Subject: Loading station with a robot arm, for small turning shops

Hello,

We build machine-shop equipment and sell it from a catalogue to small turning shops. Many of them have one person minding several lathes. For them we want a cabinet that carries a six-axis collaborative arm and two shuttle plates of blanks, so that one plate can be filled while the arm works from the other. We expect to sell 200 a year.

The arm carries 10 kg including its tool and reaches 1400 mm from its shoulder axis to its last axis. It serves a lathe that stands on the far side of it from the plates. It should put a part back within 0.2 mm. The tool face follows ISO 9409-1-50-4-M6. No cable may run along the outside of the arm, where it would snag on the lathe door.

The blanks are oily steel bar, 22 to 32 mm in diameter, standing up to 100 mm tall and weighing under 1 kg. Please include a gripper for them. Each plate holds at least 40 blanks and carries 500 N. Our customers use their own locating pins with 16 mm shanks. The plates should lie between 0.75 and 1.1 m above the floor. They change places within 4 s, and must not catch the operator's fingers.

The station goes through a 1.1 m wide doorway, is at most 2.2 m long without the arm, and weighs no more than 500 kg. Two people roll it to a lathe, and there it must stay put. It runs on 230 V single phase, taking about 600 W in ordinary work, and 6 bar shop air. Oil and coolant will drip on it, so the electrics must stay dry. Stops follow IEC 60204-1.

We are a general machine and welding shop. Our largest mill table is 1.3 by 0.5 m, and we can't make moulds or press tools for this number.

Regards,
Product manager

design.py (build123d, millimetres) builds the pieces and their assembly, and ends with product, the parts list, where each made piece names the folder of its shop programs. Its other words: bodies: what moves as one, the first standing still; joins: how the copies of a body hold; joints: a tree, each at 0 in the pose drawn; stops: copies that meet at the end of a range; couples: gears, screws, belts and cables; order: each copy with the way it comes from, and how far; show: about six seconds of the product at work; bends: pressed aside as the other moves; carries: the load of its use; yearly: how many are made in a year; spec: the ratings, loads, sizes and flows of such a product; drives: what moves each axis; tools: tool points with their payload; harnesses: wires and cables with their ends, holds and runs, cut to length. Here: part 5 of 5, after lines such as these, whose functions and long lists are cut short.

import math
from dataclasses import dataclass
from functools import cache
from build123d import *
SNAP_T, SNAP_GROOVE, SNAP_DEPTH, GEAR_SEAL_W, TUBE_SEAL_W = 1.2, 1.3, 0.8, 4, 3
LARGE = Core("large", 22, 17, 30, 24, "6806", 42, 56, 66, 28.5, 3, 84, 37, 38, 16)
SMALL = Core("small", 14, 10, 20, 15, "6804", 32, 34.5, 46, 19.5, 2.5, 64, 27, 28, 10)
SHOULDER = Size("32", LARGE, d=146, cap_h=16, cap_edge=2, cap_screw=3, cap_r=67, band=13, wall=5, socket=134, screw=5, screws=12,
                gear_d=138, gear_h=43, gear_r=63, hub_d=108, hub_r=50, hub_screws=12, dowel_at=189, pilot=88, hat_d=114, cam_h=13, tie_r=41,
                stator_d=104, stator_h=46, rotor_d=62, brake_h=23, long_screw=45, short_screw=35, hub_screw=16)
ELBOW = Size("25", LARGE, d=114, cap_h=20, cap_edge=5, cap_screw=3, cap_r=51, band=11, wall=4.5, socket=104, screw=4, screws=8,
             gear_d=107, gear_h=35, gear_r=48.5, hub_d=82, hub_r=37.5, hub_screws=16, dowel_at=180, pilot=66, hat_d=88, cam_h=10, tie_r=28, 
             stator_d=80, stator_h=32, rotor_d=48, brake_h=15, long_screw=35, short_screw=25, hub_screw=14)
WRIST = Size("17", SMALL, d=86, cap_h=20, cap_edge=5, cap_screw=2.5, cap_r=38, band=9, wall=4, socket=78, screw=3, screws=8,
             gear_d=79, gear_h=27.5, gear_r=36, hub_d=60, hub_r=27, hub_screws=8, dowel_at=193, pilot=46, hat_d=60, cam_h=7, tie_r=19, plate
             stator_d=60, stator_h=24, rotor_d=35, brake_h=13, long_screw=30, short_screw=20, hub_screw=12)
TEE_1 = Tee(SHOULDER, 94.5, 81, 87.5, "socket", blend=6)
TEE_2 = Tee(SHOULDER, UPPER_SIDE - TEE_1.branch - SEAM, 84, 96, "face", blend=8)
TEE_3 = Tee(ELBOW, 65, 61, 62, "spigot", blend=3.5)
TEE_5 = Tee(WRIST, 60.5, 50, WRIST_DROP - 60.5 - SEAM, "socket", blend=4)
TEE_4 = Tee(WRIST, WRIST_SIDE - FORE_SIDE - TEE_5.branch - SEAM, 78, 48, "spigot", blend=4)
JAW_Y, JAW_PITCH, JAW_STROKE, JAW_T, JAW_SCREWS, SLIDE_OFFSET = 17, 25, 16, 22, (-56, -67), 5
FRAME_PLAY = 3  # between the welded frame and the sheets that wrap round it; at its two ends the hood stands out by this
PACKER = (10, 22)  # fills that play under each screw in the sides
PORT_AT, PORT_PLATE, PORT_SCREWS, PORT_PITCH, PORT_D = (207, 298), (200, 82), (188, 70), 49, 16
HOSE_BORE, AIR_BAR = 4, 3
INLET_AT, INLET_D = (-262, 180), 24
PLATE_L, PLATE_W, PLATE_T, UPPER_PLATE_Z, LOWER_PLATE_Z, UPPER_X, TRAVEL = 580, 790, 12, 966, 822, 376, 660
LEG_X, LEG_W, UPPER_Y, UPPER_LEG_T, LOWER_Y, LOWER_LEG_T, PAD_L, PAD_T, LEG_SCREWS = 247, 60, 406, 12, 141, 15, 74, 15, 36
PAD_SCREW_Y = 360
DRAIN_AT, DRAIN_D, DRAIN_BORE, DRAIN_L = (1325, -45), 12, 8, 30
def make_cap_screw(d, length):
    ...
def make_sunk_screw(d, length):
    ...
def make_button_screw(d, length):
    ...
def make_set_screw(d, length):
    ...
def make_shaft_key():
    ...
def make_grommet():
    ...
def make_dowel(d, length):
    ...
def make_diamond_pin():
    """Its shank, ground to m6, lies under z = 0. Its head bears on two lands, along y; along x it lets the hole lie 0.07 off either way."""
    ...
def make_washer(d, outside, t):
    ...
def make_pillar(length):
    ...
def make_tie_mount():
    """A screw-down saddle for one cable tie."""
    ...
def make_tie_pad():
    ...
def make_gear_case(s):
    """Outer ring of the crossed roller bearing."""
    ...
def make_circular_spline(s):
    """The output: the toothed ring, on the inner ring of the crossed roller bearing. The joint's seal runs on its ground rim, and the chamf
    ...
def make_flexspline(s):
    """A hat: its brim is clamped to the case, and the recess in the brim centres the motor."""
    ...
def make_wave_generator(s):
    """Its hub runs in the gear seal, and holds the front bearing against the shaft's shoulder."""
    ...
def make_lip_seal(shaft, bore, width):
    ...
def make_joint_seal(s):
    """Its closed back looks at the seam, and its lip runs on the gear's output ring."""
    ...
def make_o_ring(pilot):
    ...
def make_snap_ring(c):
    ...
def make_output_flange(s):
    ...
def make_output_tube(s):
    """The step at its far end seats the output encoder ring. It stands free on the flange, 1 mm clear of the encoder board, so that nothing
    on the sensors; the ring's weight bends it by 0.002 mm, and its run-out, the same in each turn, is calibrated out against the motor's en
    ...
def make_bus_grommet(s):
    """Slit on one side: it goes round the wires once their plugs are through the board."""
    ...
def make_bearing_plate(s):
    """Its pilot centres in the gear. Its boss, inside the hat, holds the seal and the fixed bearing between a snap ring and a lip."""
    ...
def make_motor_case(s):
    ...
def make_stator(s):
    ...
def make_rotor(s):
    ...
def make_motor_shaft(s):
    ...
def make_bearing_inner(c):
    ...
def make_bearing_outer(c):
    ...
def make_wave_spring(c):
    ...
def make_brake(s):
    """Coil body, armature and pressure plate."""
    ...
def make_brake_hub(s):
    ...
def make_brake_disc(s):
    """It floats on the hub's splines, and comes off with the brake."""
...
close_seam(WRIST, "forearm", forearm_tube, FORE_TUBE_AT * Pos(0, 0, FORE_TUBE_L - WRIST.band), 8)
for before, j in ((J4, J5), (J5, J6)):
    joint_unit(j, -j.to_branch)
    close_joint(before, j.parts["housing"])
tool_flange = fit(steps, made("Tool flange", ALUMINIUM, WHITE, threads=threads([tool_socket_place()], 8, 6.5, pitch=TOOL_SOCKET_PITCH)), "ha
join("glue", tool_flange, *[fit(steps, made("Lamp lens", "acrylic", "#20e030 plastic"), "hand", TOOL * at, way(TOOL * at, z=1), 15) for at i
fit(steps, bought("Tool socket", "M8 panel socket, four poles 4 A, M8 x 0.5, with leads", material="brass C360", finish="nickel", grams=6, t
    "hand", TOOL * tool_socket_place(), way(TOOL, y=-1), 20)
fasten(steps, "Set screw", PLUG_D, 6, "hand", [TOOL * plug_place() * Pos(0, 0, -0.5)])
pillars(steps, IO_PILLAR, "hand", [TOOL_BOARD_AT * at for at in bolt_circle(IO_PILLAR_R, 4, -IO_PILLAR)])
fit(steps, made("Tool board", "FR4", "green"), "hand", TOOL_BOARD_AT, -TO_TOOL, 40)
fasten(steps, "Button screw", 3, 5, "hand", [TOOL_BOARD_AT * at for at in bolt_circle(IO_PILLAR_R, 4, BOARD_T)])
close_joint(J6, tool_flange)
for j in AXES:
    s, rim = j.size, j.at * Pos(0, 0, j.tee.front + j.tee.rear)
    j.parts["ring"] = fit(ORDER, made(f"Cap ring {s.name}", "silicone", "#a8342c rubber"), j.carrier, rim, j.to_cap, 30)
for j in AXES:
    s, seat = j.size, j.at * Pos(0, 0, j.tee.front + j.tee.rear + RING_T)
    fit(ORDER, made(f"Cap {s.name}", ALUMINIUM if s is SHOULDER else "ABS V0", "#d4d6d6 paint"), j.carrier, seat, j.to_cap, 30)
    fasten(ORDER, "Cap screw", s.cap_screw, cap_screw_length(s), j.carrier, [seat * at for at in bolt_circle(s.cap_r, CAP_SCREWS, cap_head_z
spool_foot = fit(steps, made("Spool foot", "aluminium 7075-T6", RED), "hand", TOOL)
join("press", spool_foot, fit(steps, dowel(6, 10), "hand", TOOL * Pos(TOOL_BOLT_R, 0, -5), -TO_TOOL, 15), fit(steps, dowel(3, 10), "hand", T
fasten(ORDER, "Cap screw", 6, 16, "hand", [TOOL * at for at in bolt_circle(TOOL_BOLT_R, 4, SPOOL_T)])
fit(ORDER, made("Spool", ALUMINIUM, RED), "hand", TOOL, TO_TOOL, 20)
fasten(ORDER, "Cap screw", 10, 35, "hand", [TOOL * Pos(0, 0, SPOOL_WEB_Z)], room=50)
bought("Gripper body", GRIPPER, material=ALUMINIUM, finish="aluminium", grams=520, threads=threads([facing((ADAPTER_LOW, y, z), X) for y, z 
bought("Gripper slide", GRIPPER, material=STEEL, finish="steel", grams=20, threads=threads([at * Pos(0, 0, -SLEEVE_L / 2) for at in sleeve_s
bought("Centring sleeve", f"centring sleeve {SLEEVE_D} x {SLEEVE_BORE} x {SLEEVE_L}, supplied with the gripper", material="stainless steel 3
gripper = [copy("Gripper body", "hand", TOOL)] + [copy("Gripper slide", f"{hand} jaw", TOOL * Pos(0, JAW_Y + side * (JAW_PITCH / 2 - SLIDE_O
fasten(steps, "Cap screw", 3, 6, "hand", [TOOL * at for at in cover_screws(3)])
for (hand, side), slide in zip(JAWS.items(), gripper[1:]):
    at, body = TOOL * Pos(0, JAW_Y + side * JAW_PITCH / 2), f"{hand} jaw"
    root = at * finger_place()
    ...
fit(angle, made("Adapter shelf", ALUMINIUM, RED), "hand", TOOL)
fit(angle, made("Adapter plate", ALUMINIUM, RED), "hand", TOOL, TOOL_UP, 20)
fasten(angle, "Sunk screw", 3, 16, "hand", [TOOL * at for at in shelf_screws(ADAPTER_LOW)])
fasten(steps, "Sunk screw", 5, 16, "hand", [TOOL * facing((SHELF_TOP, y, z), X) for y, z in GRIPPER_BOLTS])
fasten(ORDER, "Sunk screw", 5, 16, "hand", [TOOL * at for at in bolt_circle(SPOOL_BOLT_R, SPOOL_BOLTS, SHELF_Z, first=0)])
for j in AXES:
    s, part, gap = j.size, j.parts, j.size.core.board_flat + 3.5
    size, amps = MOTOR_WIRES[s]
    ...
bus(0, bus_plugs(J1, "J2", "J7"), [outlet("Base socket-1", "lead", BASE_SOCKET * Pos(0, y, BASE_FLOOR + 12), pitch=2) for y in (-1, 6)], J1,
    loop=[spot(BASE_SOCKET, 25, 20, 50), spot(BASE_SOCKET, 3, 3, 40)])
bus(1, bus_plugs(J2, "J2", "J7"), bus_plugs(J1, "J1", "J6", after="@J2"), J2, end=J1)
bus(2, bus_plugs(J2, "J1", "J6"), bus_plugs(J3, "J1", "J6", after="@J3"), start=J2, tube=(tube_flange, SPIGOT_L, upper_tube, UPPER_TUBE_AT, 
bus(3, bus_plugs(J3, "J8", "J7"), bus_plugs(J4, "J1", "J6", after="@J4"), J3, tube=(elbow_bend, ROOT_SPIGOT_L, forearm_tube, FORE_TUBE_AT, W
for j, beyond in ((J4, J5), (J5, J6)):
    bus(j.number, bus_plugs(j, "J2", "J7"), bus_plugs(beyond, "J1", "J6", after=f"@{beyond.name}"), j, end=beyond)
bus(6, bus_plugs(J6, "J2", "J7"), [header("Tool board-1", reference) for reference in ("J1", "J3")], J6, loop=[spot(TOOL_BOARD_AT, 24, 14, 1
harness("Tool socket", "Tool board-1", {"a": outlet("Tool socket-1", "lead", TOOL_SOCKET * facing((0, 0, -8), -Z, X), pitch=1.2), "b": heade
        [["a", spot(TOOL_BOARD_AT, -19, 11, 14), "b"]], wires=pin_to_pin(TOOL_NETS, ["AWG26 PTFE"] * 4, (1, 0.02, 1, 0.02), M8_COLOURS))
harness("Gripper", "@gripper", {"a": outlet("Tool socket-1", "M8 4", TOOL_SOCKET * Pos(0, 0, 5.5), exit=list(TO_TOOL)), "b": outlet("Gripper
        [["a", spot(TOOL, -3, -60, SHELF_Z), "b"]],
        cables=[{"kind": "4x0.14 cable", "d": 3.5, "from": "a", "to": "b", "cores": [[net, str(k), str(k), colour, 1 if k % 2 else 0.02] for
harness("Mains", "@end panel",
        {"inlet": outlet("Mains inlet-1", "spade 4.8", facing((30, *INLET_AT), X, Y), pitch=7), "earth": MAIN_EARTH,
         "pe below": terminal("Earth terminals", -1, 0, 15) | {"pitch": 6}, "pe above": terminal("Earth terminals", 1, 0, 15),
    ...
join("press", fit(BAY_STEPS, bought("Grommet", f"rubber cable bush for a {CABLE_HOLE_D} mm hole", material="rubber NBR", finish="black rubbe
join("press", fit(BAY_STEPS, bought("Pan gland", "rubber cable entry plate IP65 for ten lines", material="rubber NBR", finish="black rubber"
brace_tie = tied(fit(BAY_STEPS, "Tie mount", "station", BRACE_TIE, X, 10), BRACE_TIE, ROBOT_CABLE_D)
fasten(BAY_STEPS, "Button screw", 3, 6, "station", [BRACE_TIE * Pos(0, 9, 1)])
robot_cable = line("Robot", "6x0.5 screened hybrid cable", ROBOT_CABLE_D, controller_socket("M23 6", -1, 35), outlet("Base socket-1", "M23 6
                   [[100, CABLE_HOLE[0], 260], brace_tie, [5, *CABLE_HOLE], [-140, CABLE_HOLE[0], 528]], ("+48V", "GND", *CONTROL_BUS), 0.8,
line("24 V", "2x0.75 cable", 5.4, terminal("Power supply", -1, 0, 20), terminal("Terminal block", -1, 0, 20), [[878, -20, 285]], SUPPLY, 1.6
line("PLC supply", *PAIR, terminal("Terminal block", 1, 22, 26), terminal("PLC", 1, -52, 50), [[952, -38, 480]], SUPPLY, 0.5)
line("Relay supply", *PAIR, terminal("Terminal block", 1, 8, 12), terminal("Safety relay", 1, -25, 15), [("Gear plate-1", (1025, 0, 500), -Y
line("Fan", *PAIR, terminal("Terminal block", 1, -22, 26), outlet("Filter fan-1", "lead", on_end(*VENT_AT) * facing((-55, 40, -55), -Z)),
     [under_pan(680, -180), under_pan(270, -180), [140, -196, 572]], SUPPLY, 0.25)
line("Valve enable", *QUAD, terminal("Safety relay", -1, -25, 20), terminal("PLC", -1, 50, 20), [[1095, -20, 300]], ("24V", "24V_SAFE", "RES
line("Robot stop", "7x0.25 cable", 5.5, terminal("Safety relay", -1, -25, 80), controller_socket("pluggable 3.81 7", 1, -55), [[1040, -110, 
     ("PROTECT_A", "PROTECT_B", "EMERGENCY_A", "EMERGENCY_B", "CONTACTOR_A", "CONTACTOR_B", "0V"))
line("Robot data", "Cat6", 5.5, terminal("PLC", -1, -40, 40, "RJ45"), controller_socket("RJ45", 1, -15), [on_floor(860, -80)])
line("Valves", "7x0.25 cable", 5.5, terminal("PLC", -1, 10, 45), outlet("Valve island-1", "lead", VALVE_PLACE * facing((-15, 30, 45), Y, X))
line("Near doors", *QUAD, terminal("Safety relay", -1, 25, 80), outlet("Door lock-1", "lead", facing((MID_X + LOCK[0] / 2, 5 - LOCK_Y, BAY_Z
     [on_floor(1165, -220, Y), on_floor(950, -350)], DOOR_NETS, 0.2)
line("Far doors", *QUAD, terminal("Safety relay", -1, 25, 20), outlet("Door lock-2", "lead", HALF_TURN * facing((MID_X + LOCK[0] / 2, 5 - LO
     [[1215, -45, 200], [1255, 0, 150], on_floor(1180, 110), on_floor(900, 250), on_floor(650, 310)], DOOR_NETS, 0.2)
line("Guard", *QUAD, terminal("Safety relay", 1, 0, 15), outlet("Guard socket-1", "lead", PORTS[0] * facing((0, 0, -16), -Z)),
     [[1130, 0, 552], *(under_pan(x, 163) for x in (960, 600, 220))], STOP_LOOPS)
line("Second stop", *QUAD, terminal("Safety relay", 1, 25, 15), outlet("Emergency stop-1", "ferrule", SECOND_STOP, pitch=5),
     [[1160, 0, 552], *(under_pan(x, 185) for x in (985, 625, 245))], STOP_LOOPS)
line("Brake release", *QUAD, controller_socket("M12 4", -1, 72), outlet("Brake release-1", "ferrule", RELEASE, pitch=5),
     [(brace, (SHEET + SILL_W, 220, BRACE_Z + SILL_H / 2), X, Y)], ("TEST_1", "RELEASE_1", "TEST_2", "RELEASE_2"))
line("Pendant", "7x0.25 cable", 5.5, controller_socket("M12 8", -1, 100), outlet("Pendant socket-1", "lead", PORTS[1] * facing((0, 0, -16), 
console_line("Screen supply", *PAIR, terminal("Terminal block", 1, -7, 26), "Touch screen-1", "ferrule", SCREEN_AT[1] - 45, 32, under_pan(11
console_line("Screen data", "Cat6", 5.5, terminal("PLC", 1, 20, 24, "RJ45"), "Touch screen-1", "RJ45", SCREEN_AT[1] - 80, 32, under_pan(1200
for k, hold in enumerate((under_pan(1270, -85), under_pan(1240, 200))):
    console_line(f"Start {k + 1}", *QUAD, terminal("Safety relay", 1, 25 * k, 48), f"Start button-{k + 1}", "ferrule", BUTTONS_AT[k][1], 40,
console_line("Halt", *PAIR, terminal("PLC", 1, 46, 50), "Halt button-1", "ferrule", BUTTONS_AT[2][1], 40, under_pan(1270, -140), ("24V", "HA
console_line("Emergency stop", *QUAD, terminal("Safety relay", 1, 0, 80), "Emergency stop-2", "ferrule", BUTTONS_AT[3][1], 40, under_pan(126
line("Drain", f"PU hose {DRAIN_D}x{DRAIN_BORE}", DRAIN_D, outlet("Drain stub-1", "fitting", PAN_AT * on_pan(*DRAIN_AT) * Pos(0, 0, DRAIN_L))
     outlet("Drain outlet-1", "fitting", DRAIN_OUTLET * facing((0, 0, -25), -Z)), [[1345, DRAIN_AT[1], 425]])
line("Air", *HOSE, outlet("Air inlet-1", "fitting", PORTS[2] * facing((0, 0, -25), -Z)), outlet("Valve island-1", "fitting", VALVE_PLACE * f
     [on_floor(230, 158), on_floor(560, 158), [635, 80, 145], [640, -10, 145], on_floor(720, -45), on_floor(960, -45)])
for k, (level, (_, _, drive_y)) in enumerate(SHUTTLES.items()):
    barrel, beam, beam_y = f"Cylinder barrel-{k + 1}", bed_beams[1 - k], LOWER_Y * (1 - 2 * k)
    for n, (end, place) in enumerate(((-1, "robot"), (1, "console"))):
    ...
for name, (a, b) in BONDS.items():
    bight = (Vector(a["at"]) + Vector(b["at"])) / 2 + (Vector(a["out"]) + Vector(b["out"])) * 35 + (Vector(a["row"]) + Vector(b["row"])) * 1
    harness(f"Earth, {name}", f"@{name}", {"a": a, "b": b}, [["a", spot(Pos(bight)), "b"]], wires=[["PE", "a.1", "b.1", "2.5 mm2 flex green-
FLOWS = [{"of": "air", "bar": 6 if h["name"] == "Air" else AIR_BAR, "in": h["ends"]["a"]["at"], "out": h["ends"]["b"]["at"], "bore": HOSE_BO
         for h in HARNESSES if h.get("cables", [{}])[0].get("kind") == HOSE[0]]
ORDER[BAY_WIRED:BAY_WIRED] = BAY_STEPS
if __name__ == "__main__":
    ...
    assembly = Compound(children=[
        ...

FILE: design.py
        PLACES["Pendant socket"][0] * make_panel_fitting(21, 3, PORT_D, 16),  # Pendant socket-1
        PLACES["Air inlet"][0] * make_panel_fitting(21, 3, PORT_D, 25, HOSE_BORE),  # Air inlet-1
        PLACES["Mains inlet"][0] * make_panel_fitting(30, 3, INLET_D, 30),  # Mains inlet-1
        PLACES["Lock nut M24"][0] * make_lock_nut(24, 30, 4),  # Lock nut M24-1
        *[at * make_stop_button() for at in PLACES["Emergency stop"]],  # Emergency stop
        *[at * make_lock_nut(22, 27, 4) for at in PLACES["Lock nut M22"]],  # Lock nut M22
        PLACES["Rear panel"][0] * make_rear_panel(),  # Rear panel-1
        PLACES["Main switch"][0] * make_main_switch(),  # Main switch-1
        PLACES["Deck"][0] * make_deck(),  # Deck-1
        *[at * make_deck_rib() for at in PLACES["Deck rib"]],  # Deck rib
        PLACES["Fascia right"][0] * make_fascia(-1),  # Fascia right-1
        PLACES["Fascia left"][0] * make_fascia(1),  # Fascia left-1
        PLACES["Console"][0] * make_console(),  # Console-1
        PLACES["Console tray"][0] * make_console_tray(),  # Console tray-1
        *[at * make_washer(5, 15, 2) for at in PLACES["Wide washer M5"]],  # Wide washer M5
        PLACES["Console panel"][0] * make_console_panel(),  # Console panel-1
        PLACES["Touch screen"][0] * make_touch_screen(),  # Touch screen-1
        *[at * make_panel_fitting(29, 6, 22, 40) for at in PLACES["Start button"]],  # Start button
        PLACES["Halt button"][0] * make_panel_fitting(29, 6, 22, 40),  # Halt button-1
        *[at * make_pad() for at in PLACES["Pad"]],  # Pad
        *[at * make_cap_screw(5, 20) for at in PLACES["Cap screw M5x20"]],  # Cap screw M5x20
        PLACES["Lower plate"][0] * make_stock_plate(LOWER_Y),  # Lower plate-1
        *[at * make_sunk_screw(6, 25) for at in PLACES["Sunk screw M6x25"]],  # Sunk screw M6x25
        PLACES["Upper plate"][0] * make_stock_plate(PAD_SCREW_Y),  # Upper plate-1
        *[at * make_anchor_foot() for at in PLACES["Anchor foot"]],  # Anchor foot
        *[at * make_anchor() for at in PLACES["Anchor"]],  # Anchor
        *[at * make_button_screw(10, 25) for at in PLACES["Button screw M10x25"]],  # Button screw M10x25
        *[at * make_dowel(10, 24) for at in PLACES["Dowel 10x24"]],  # Dowel 10x24
        PLACES["Bracket flange"][0] * make_bracket_flange(),  # Bracket flange-1
        *[at * make_cheek() for at in PLACES["Cheek"]],  # Cheek
        PLACES["Seat plate"][0] * make_seat_plate(),  # Seat plate-1
        *[at * make_dowel(8, 20) for at in PLACES["Dowel 8x20"]],  # Dowel 8x20
        *[at * make_cap_screw(12, 30) for at in PLACES["Cap screw M12x30"]],  # Cap screw M12x30
        PLACES["Base"][0] * make_base(),  # Base-1
        PLACES["Base socket"][0] * make_base_socket(),  # Base socket-1
        *[at * make_cap_screw(8, 35) for at in PLACES["Cap screw M8x35"]],  # Cap screw M8x35
        PLACES["Base joint housing"][0] * make_housing(TEE_1),  # Base joint housing-1
        *[at * make_motor_shaft(SHOULDER) for at in PLACES["Motor shaft 32"]],  # Motor shaft 32
        *[at * make_rotor(SHOULDER) for at in PLACES["Rotor 32"]],  # Rotor 32
        *[at * make_bearing_inner(LARGE) for at in PLACES["Bearing 6806 inner"]],  # Bearing 6806 inner
        *[at * make_bearing_outer(LARGE) for at in PLACES["Bearing 6806 outer"]],  # Bearing 6806 outer
        *[at * make_bearing_plate(SHOULDER) for at in PLACES["Bearing plate 32"]],  # Bearing plate 32
        *[at * make_snap_ring(LARGE) for at in PLACES["Snap ring 42"]],  # Snap ring 42
        *[at * make_lip_seal(LARGE.shaft + 5, LARGE.bearing_d, GEAR_SEAL_W) for at in PLACES["Gear seal large"]],  # Gear seal large
        *[at * make_motor_case(SHOULDER) for at in PLACES["Motor case 32"]],  # Motor case 32
        *[at * make_stator(SHOULDER) for at in PLACES["Stator 32"]],  # Stator 32
        *[at * make_wave_spring(LARGE) for at in PLACES["Wave spring 6806"]],  # Wave spring 6806
        *[at * make_shaft_key() for at in PLACES["Shaft key"]],  # Shaft key

        *[at * make_circular_spline(SHOULDER) for at in PLACES["Circular spline 32"]],  # Circular spline 32
        *[at * make_wave_generator(SHOULDER) for at in PLACES["Wave generator 32"]],  # Wave generator 32
        *[at * make_gear_case(SHOULDER) for at in PLACES["Gear case 32"]],  # Gear case 32
        *[at * make_flexspline(SHOULDER) for at in PLACES["Flexspline 32"]],  # Flexspline 32
        *[at * make_lip_seal(LARGE.tube, LARGE.shaft - 1, TUBE_SEAL_W) for at in PLACES["Tube seal large"]],  # Tube seal large
        *[at * make_brake_hub(SHOULDER) for at in PLACES["Brake hub 32"]],  # Brake hub 32
        *[at * make_brake(SHOULDER) for at in PLACES["Brake 32"]],  # Brake 32
        *[at * make_brake_disc(SHOULDER) for at in PLACES["Brake disc 32"]],  # Brake disc 32
        *[at * make_cap_screw(3, 20) for at in PLACES["Cap screw M3x20"]],  # Cap screw M3x20
        *[at * make_motor_track(LARGE) for at in PLACES["Motor encoder ring large"]],  # Motor encoder ring large
        *[at * make_set_screw(3, 6) for at in PLACES["Set screw M3x6"]],  # Set screw M3x6
        *[at * make_pillar(30) for at in PLACES["Pillar M3x30"]],  # Pillar M3x30
        *[at * make_encoder_board(LARGE) for at in PLACES["Encoder board large"]],  # Encoder board large
        *[at * make_pillar(10) for at in PLACES["Pillar M3x10"]],  # Pillar M3x10
        *[at * make_cap_screw(5, 45) for at in PLACES["Cap screw M5x45"]],  # Cap screw M5x45
        *[at * make_diamond_pin() for at in PLACES["Diamond pin"]],  # Diamond pin
        *[at * make_dowel(3, 10) for at in PLACES["Dowel 3x10"]],  # Dowel 3x10
        *[at * make_output_flange(SHOULDER) for at in PLACES["Output flange 32"]],  # Output flange 32
        *[at * make_output_tube(SHOULDER) for at in PLACES["Output tube 32"]],  # Output tube 32
        *[at * make_tie_mount() for at in PLACES["Tie mount"]],  # Tie mount
        *[at * make_button_screw(3, 6) for at in PLACES["Button screw M3x6"]],  # Button screw M3x6
        *[at * make_output_track(LARGE) for at in PLACES["Output encoder ring large"]],  # Output encoder ring large
        *[at * make_drive_board(LARGE) for at in PLACES["Drive board large"]],  # Drive board large
        *[at * make_bus_grommet(SHOULDER) for at in PLACES["Bus grommet 32"]],  # Bus grommet 32
        *[at * make_sunk_screw(5, 16) for at in PLACES["Sunk screw M5x16"]],  # Sunk screw M5x16
        PLACES["Base band"][0] * make_seam_band(SHOULDER),  # Base band-1
        PLACES["Seam band 32"][0] * make_seam_band(SHOULDER),  # Seam band 32-1
        PLACES["Shoulder housing"][0] * make_housing(TEE_2),  # Shoulder housing-1
        PLACES["Tube flange"][0] * make_tube_flange(),  # Tube flange-1
        PLACES["Upper tube"][0] * make_upper_tube(),  # Upper tube-1
        *[at * make_sunk_screw(4, 10) for at in PLACES["Sunk screw M4x10"]],  # Sunk screw M4x10
        PLACES["Collar"][0] * make_collar(),  # Collar-1
        PLACES["Elbow housing"][0] * make_housing(TEE_3),  # Elbow housing-1
        PLACES["Motor shaft 25"][0] * make_motor_shaft(ELBOW),  # Motor shaft 25-1
        PLACES["Rotor 25"][0] * make_rotor(ELBOW),  # Rotor 25-1
        PLACES["Bearing plate 25"][0] * make_bearing_plate(ELBOW),  # Bearing plate 25-1
        PLACES["Motor case 25"][0] * make_motor_case(ELBOW),  # Motor case 25-1
        PLACES["Stator 25"][0] * make_stator(ELBOW),  # Stator 25-1
        PLACES["Circular spline 25"][0] * make_circular_spline(ELBOW),  # Circular spline 25-1
        PLACES["Wave generator 25"][0] * make_wave_generator(ELBOW),  # Wave generator 25-1
        PLACES["Gear case 25"][0] * make_gear_case(ELBOW),  # Gear case 25-1
        PLACES["Flexspline 25"][0] * make_flexspline(ELBOW),  # Flexspline 25-1
        *[at * make_cap_screw(4, 25) for at in PLACES["Cap screw M4x25"]],  # Cap screw M4x25
        PLACES["Brake hub 25"][0] * make_brake_hub(ELBOW),  # Brake hub 25-1
        PLACES["Brake 25"][0] * make_brake(ELBOW),  # Brake 25-1
        PLACES["Brake disc 25"][0] * make_brake_disc(ELBOW),  # Brake disc 25-1
        *[at * make_cap_screw(3, 14) for at in PLACES["Cap screw M3x14"]],  # Cap screw M3x14
        *[at * make_pillar(22) for at in PLACES["Pillar M3x22"]],  # Pillar M3x22
        *[at * make_cap_screw(4, 35) for at in PLACES["Cap screw M4x35"]],  # Cap screw M4x35
        PLACES["Output flange 25"][0] * make_output_flange(ELBOW),  # Output flange 25-1
        PLACES["Output tube 25"][0] * make_output_tube(ELBOW),  # Output tube 25-1
        *[at * make_cap_screw(4, 14) for at in PLACES["Cap screw M4x14"]],  # Cap screw M4x14
        PLACES["Bus grommet 25"][0] * make_bus_grommet(ELBOW),  # Bus grommet 25-1
        *[at * make_seam_band(ELBOW) for at in PLACES["Seam band 25"]],  # Seam band 25
        PLACES["Elbow bend"][0] * make_elbow_bend(),  # Elbow bend-1
        *[at * make_sunk_screw(4, 12) for at in PLACES["Sunk screw M4x12"]],  # Sunk screw M4x12
        PLACES["Forearm ring"][0] * make_forearm_ring(),  # Forearm ring-1
        PLACES["Forearm tube"][0] * make_forearm_tube(),  # Forearm tube-1
        *[at * make_sunk_screw(3, 8) for at in PLACES["Sunk screw M3x8"]],  # Sunk screw M3x8
        *[at * make_seam_band(WRIST) for at in PLACES["Seam band 17"]],  # Seam band 17
        PLACES["Forearm housing"][0] * make_housing(TEE_4),  # Forearm housing-1
        *[at * make_motor_shaft(WRIST) for at in PLACES["Motor shaft 17"]],  # Motor shaft 17
        *[at * make_rotor(WRIST) for at in PLACES["Rotor 17"]],  # Rotor 17
        *[at * make_bearing_inner(SMALL) for at in PLACES["Bearing 6804 inner"]],  # Bearing 6804 inner
        *[at * make_bearing_outer(SMALL) for at in PLACES["Bearing 6804 outer"]],  # Bearing 6804 outer
        *[at * make_bearing_plate(WRIST) for at in PLACES["Bearing plate 17"]],  # Bearing plate 17
        *[at * make_snap_ring(SMALL) for at in PLACES["Snap ring 32"]],  # Snap ring 32
        *[at * make_lip_seal(SMALL.shaft + 5, SMALL.bearing_d, GEAR_SEAL_W) for at in PLACES["Gear seal small"]],  # Gear seal small
        *[at * make_motor_case(WRIST) for at in PLACES["Motor case 17"]],  # Motor case 17
        *[at * make_stator(WRIST) for at in PLACES["Stator 17"]],  # Stator 17
        *[at * make_wave_spring(SMALL) for at in PLACES["Wave spring 6804"]],  # Wave spring 6804
        *[at * make_circular_spline(WRIST) for at in PLACES["Circular spline 17"]],  # Circular spline 17
        *[at * make_wave_generator(WRIST) for at in PLACES["Wave generator 17"]],  # Wave generator 17
        *[at * make_gear_case(WRIST) for at in PLACES["Gear case 17"]],  # Gear case 17
        *[at * make_flexspline(WRIST) for at in PLACES["Flexspline 17"]],  # Flexspline 17
        *[at * make_lip_seal(SMALL.tube, SMALL.shaft - 1, TUBE_SEAL_W) for at in PLACES["Tube seal small"]],  # Tube seal small
        *[at * make_brake_hub(WRIST) for at in PLACES["Brake hub 17"]],  # Brake hub 17
        *[at * make_brake(WRIST) for at in PLACES["Brake 17"]],  # Brake 17
        *[at * make_brake_disc(WRIST) for at in PLACES["Brake disc 17"]],  # Brake disc 17
        *[at * make_cap_screw(2.5, 12) for at in PLACES["Cap screw M2.5x12"]],  # Cap screw M2.5x12
        *[at * make_motor_track(SMALL) for at in PLACES["Motor encoder ring small"]],  # Motor encoder ring small
        *[at * make_pillar(20) for at in PLACES["Pillar M3x20"]],  # Pillar M3x20
        *[at * make_encoder_board(SMALL) for at in PLACES["Encoder board small"]],  # Encoder board small
        *[at * make_cap_screw(3, 30) for at in PLACES["Cap screw M3x30"]],  # Cap screw M3x30
        *[at * make_output_flange(WRIST) for at in PLACES["Output flange 17"]],  # Output flange 17
        *[at * make_output_tube(WRIST) for at in PLACES["Output tube 17"]],  # Output tube 17
        *[at * make_cap_screw(3, 12) for at in PLACES["Cap screw M3x12"]],  # Cap screw M3x12
        *[at * make_output_track(SMALL) for at in PLACES["Output encoder ring small"]],  # Output encoder ring small
        *[at * make_drive_board(SMALL) for at in PLACES["Drive board small"]],  # Drive board small
        *[at * make_bus_grommet(WRIST) for at in PLACES["Bus grommet 17"]],  # Bus grommet 17
        *[at * make_housing(TEE_5) for at in PLACES["Wrist housing"]],  # Wrist housing
        *[at * make_sunk_screw(3, 10) for at in PLACES["Sunk screw M3x10"]],  # Sunk screw M3x10
        PLACES["Tool flange"][0] * make_tool_flange(),  # Tool flange-1
        *[at * make_lamp_lens() for at in PLACES["Lamp lens"]],  # Lamp lens
        PLACES["Tool socket"][0] * make_tool_socket(),  # Tool socket-1
        PLACES["Set screw M5x6"][0] * make_set_screw(5, 6),  # Set screw M5x6-1
        *[at * make_pillar(5) for at in PLACES["Pillar M3x5"]],  # Pillar M3x5
        PLACES["Tool board"][0] * make_tool_board(),  # Tool board-1
        *[at * make_button_screw(3, 5) for at in PLACES["Button screw M3x5"]],  # Button screw M3x5
        *[at * make_cap_ring(SHOULDER) for at in PLACES["Cap ring 32"]],  # Cap ring 32
        PLACES["Cap ring 25"][0] * make_cap_ring(ELBOW),  # Cap ring 25-1
        *[at * make_cap_ring(WRIST) for at in PLACES["Cap ring 17"]],  # Cap ring 17
        *[at * make_cap(SHOULDER) for at in PLACES["Cap 32"]],  # Cap 32
        *[at * make_cap_screw(3, 16) for at in PLACES["Cap screw M3x16"]],  # Cap screw M3x16
        PLACES["Cap 25"][0] * make_cap(ELBOW),  # Cap 25-1
        *[at * make_cap(WRIST) for at in PLACES["Cap 17"]],  # Cap 17
        *[at * make_cap_screw(2.5, 20) for at in PLACES["Cap screw M2.5x20"]],  # Cap screw M2.5x20
        PLACES["Spool foot"][0] * make_spool_foot(),  # Spool foot-1
        PLACES["Dowel 6x10"][0] * make_dowel(6, 10),  # Dowel 6x10-1
        *[at * make_cap_screw(6, 16) for at in PLACES["Cap screw M6x16"]],  # Cap screw M6x16
        PLACES["Spool"][0] * make_spool(),  # Spool-1
        PLACES["Cap screw M10x35"][0] * make_cap_screw(10, 35),  # Cap screw M10x35-1
        PLACES["Gripper body"][0] * make_gripper_body(),  # Gripper body-1
        *[at * make_gripper_slide() for at in PLACES["Gripper slide"]],  # Gripper slide
        *[at * make_centring_sleeve() for at in PLACES["Centring sleeve"]],  # Centring sleeve
        PLACES["Jaw near"][0] * make_jaw(1),  # Jaw near-1
        *[at * make_finger() for at in PLACES["Finger"]],  # Finger
        PLACES["Toe"][0] * make_toe(1),  # Toe-1
        *[at * make_cap_screw(6, 70) for at in PLACES["Cap screw M6x70"]],  # Cap screw M6x70
        *[at * make_set_screw(5, 8) for at in PLACES["Set screw M5x8"]],  # Set screw M5x8
        PLACES["Jaw far"][0] * make_jaw(-1),  # Jaw far-1
        PLACES["Toe far"][0] * make_toe(-1),  # Toe far-1
        PLACES["Adapter shelf"][0] * make_adapter_shelf(),  # Adapter shelf-1
        PLACES["Adapter plate"][0] * make_adapter_plate(),  # Adapter plate-1
        *[at * make_cap_screw(3, 6) for at in PLACES["Cap screw M3x6"]],  # Cap screw M3x6
        *[at * make_sunk_screw(3, 16) for at in PLACES["Sunk screw M3x16"]],  # Sunk screw M3x16

        *[at * make_joint_seal(SHOULDER) for at in PLACES["Joint seal 32"]],  # Joint seal 32
        PLACES["Joint seal 25"][0] * make_joint_seal(ELBOW),  # Joint seal 25-1
        *[at * make_joint_seal(WRIST) for at in PLACES["Joint seal 17"]],  # Joint seal 17
        *[at * make_o_ring(SHOULDER.pilot) for at in PLACES["O-ring 88"]],  # O-ring 88
        PLACES["O-ring 66"][0] * make_o_ring(ELBOW.pilot),  # O-ring 66-1
        *[at * make_o_ring(WRIST.pilot) for at in PLACES["O-ring 46"]],  # O-ring 46
        *[at * make_heat_post(SHOULDER) for at in PLACES["Heat post 32"]],  # Heat post 32
        *[at * make_heat_post(ELBOW) for at in PLACES["Heat post 25"]],  # Heat post 25
        *[at * make_cap_screw(3, 40) for at in PLACES["Cap screw M3x40"]],  # Cap screw M3x40
        *[at * make_gap_pad() for at in PLACES["Gap pad"]],  # Gap pad
        *[at * make_seat_bed() for at in PLACES["Seat bed"]],  # Seat bed
        *[at * make_washer(*PACKER, FRAME_PLAY) for at in PLACES["Packer"]],  # Packer
        *[at * make_slot_seal(UPPER_X, UPPER_LEG_T) for at in PLACES["Slot seal upper"]],  # Slot seal upper
        *[at * make_slot_seal(UPPER_X + TRAVEL, LOWER_LEG_T) for at in PLACES["Slot seal lower"]],  # Slot seal lower
        PLACES["Drain stub"][0] * make_drain_stub(),  # Drain stub-1
        PLACES["Drain outlet"][0] * make_panel_fitting(30, 12, 22, 25, DRAIN_BORE),  # Drain outlet-1
        PLACES["Pan gland"][0] * make_pan_gland(),  # Pan gland-1
        PLACES["Outlet filter"][0] * make_vent(20),  # Outlet filter-1
        PLACES["Earth terminals"][0] * make_din_unit(*DIN_UNITS["Earth terminals"][1]),  # Earth terminals-1
        PLACES["Brake release"][0] * make_panel_fitting(30, 12, 22, 40),  # Brake release-1
        *[at * make_tie_pad() for at in PLACES["Tie pad"]],  # Tie pad
        PLACES["Grommet"][0] * make_grommet(),  # Grommet-1
    ])

product = {
    "name": "Six-axis cobot on a two-shuttle loading station",
    "yearly": 200,
    "pieces": PIECES,
    "bodies": BODIES,
    "joins": JOINS,
    "joints": JOINTS,
    "stops": STOPS,
    "bends": BENDS,
    "couples": COUPLES,
    "drives": DRIVES,
    "harnesses": HARNESSES,
    "order": ORDER,
    "tools": [{"on": "Tool flange-1", "at": spot(TOOL), "payload_kg": 10}],
    "carries": [{"on": ["Upper plate-1"], "newtons": 500}, {"on": ["Lower plate-1"], "newtons": 500}],
    "spec": {"grams": 431000, "volts": 230, "watts": 600, "flows": FLOWS},
    "show": [
        {"move": {"J2": 22, "J3": -28, "J4": 6, "near jaw": JAW_STROKE, "far jaw": JAW_STROKE}, "seconds": 1},
        {"move": {"near jaw": 2, "far jaw": 2}, "seconds": 0.4},
        {"move": {"J2": 15, "J3": -35, "J4": 20}, "seconds": 0.6},
        {"move": {"J1": 175, "J2": 45, "J3": -50, "J4": 5, "J5": -45, "J6": 60}, "seconds": 2.2},
        {"move": {"near jaw": JAW_STROKE, "far jaw": JAW_STROKE, "upper shuttle": TRAVEL, "lower shuttle": -TRAVEL}, "seconds": 2.7},
        {"move": {"J1": 0, "J2": 0, "J3": 0, "J4": 0, "J5": 0, "J6": 0}, "seconds": 2.2},
    ],
}
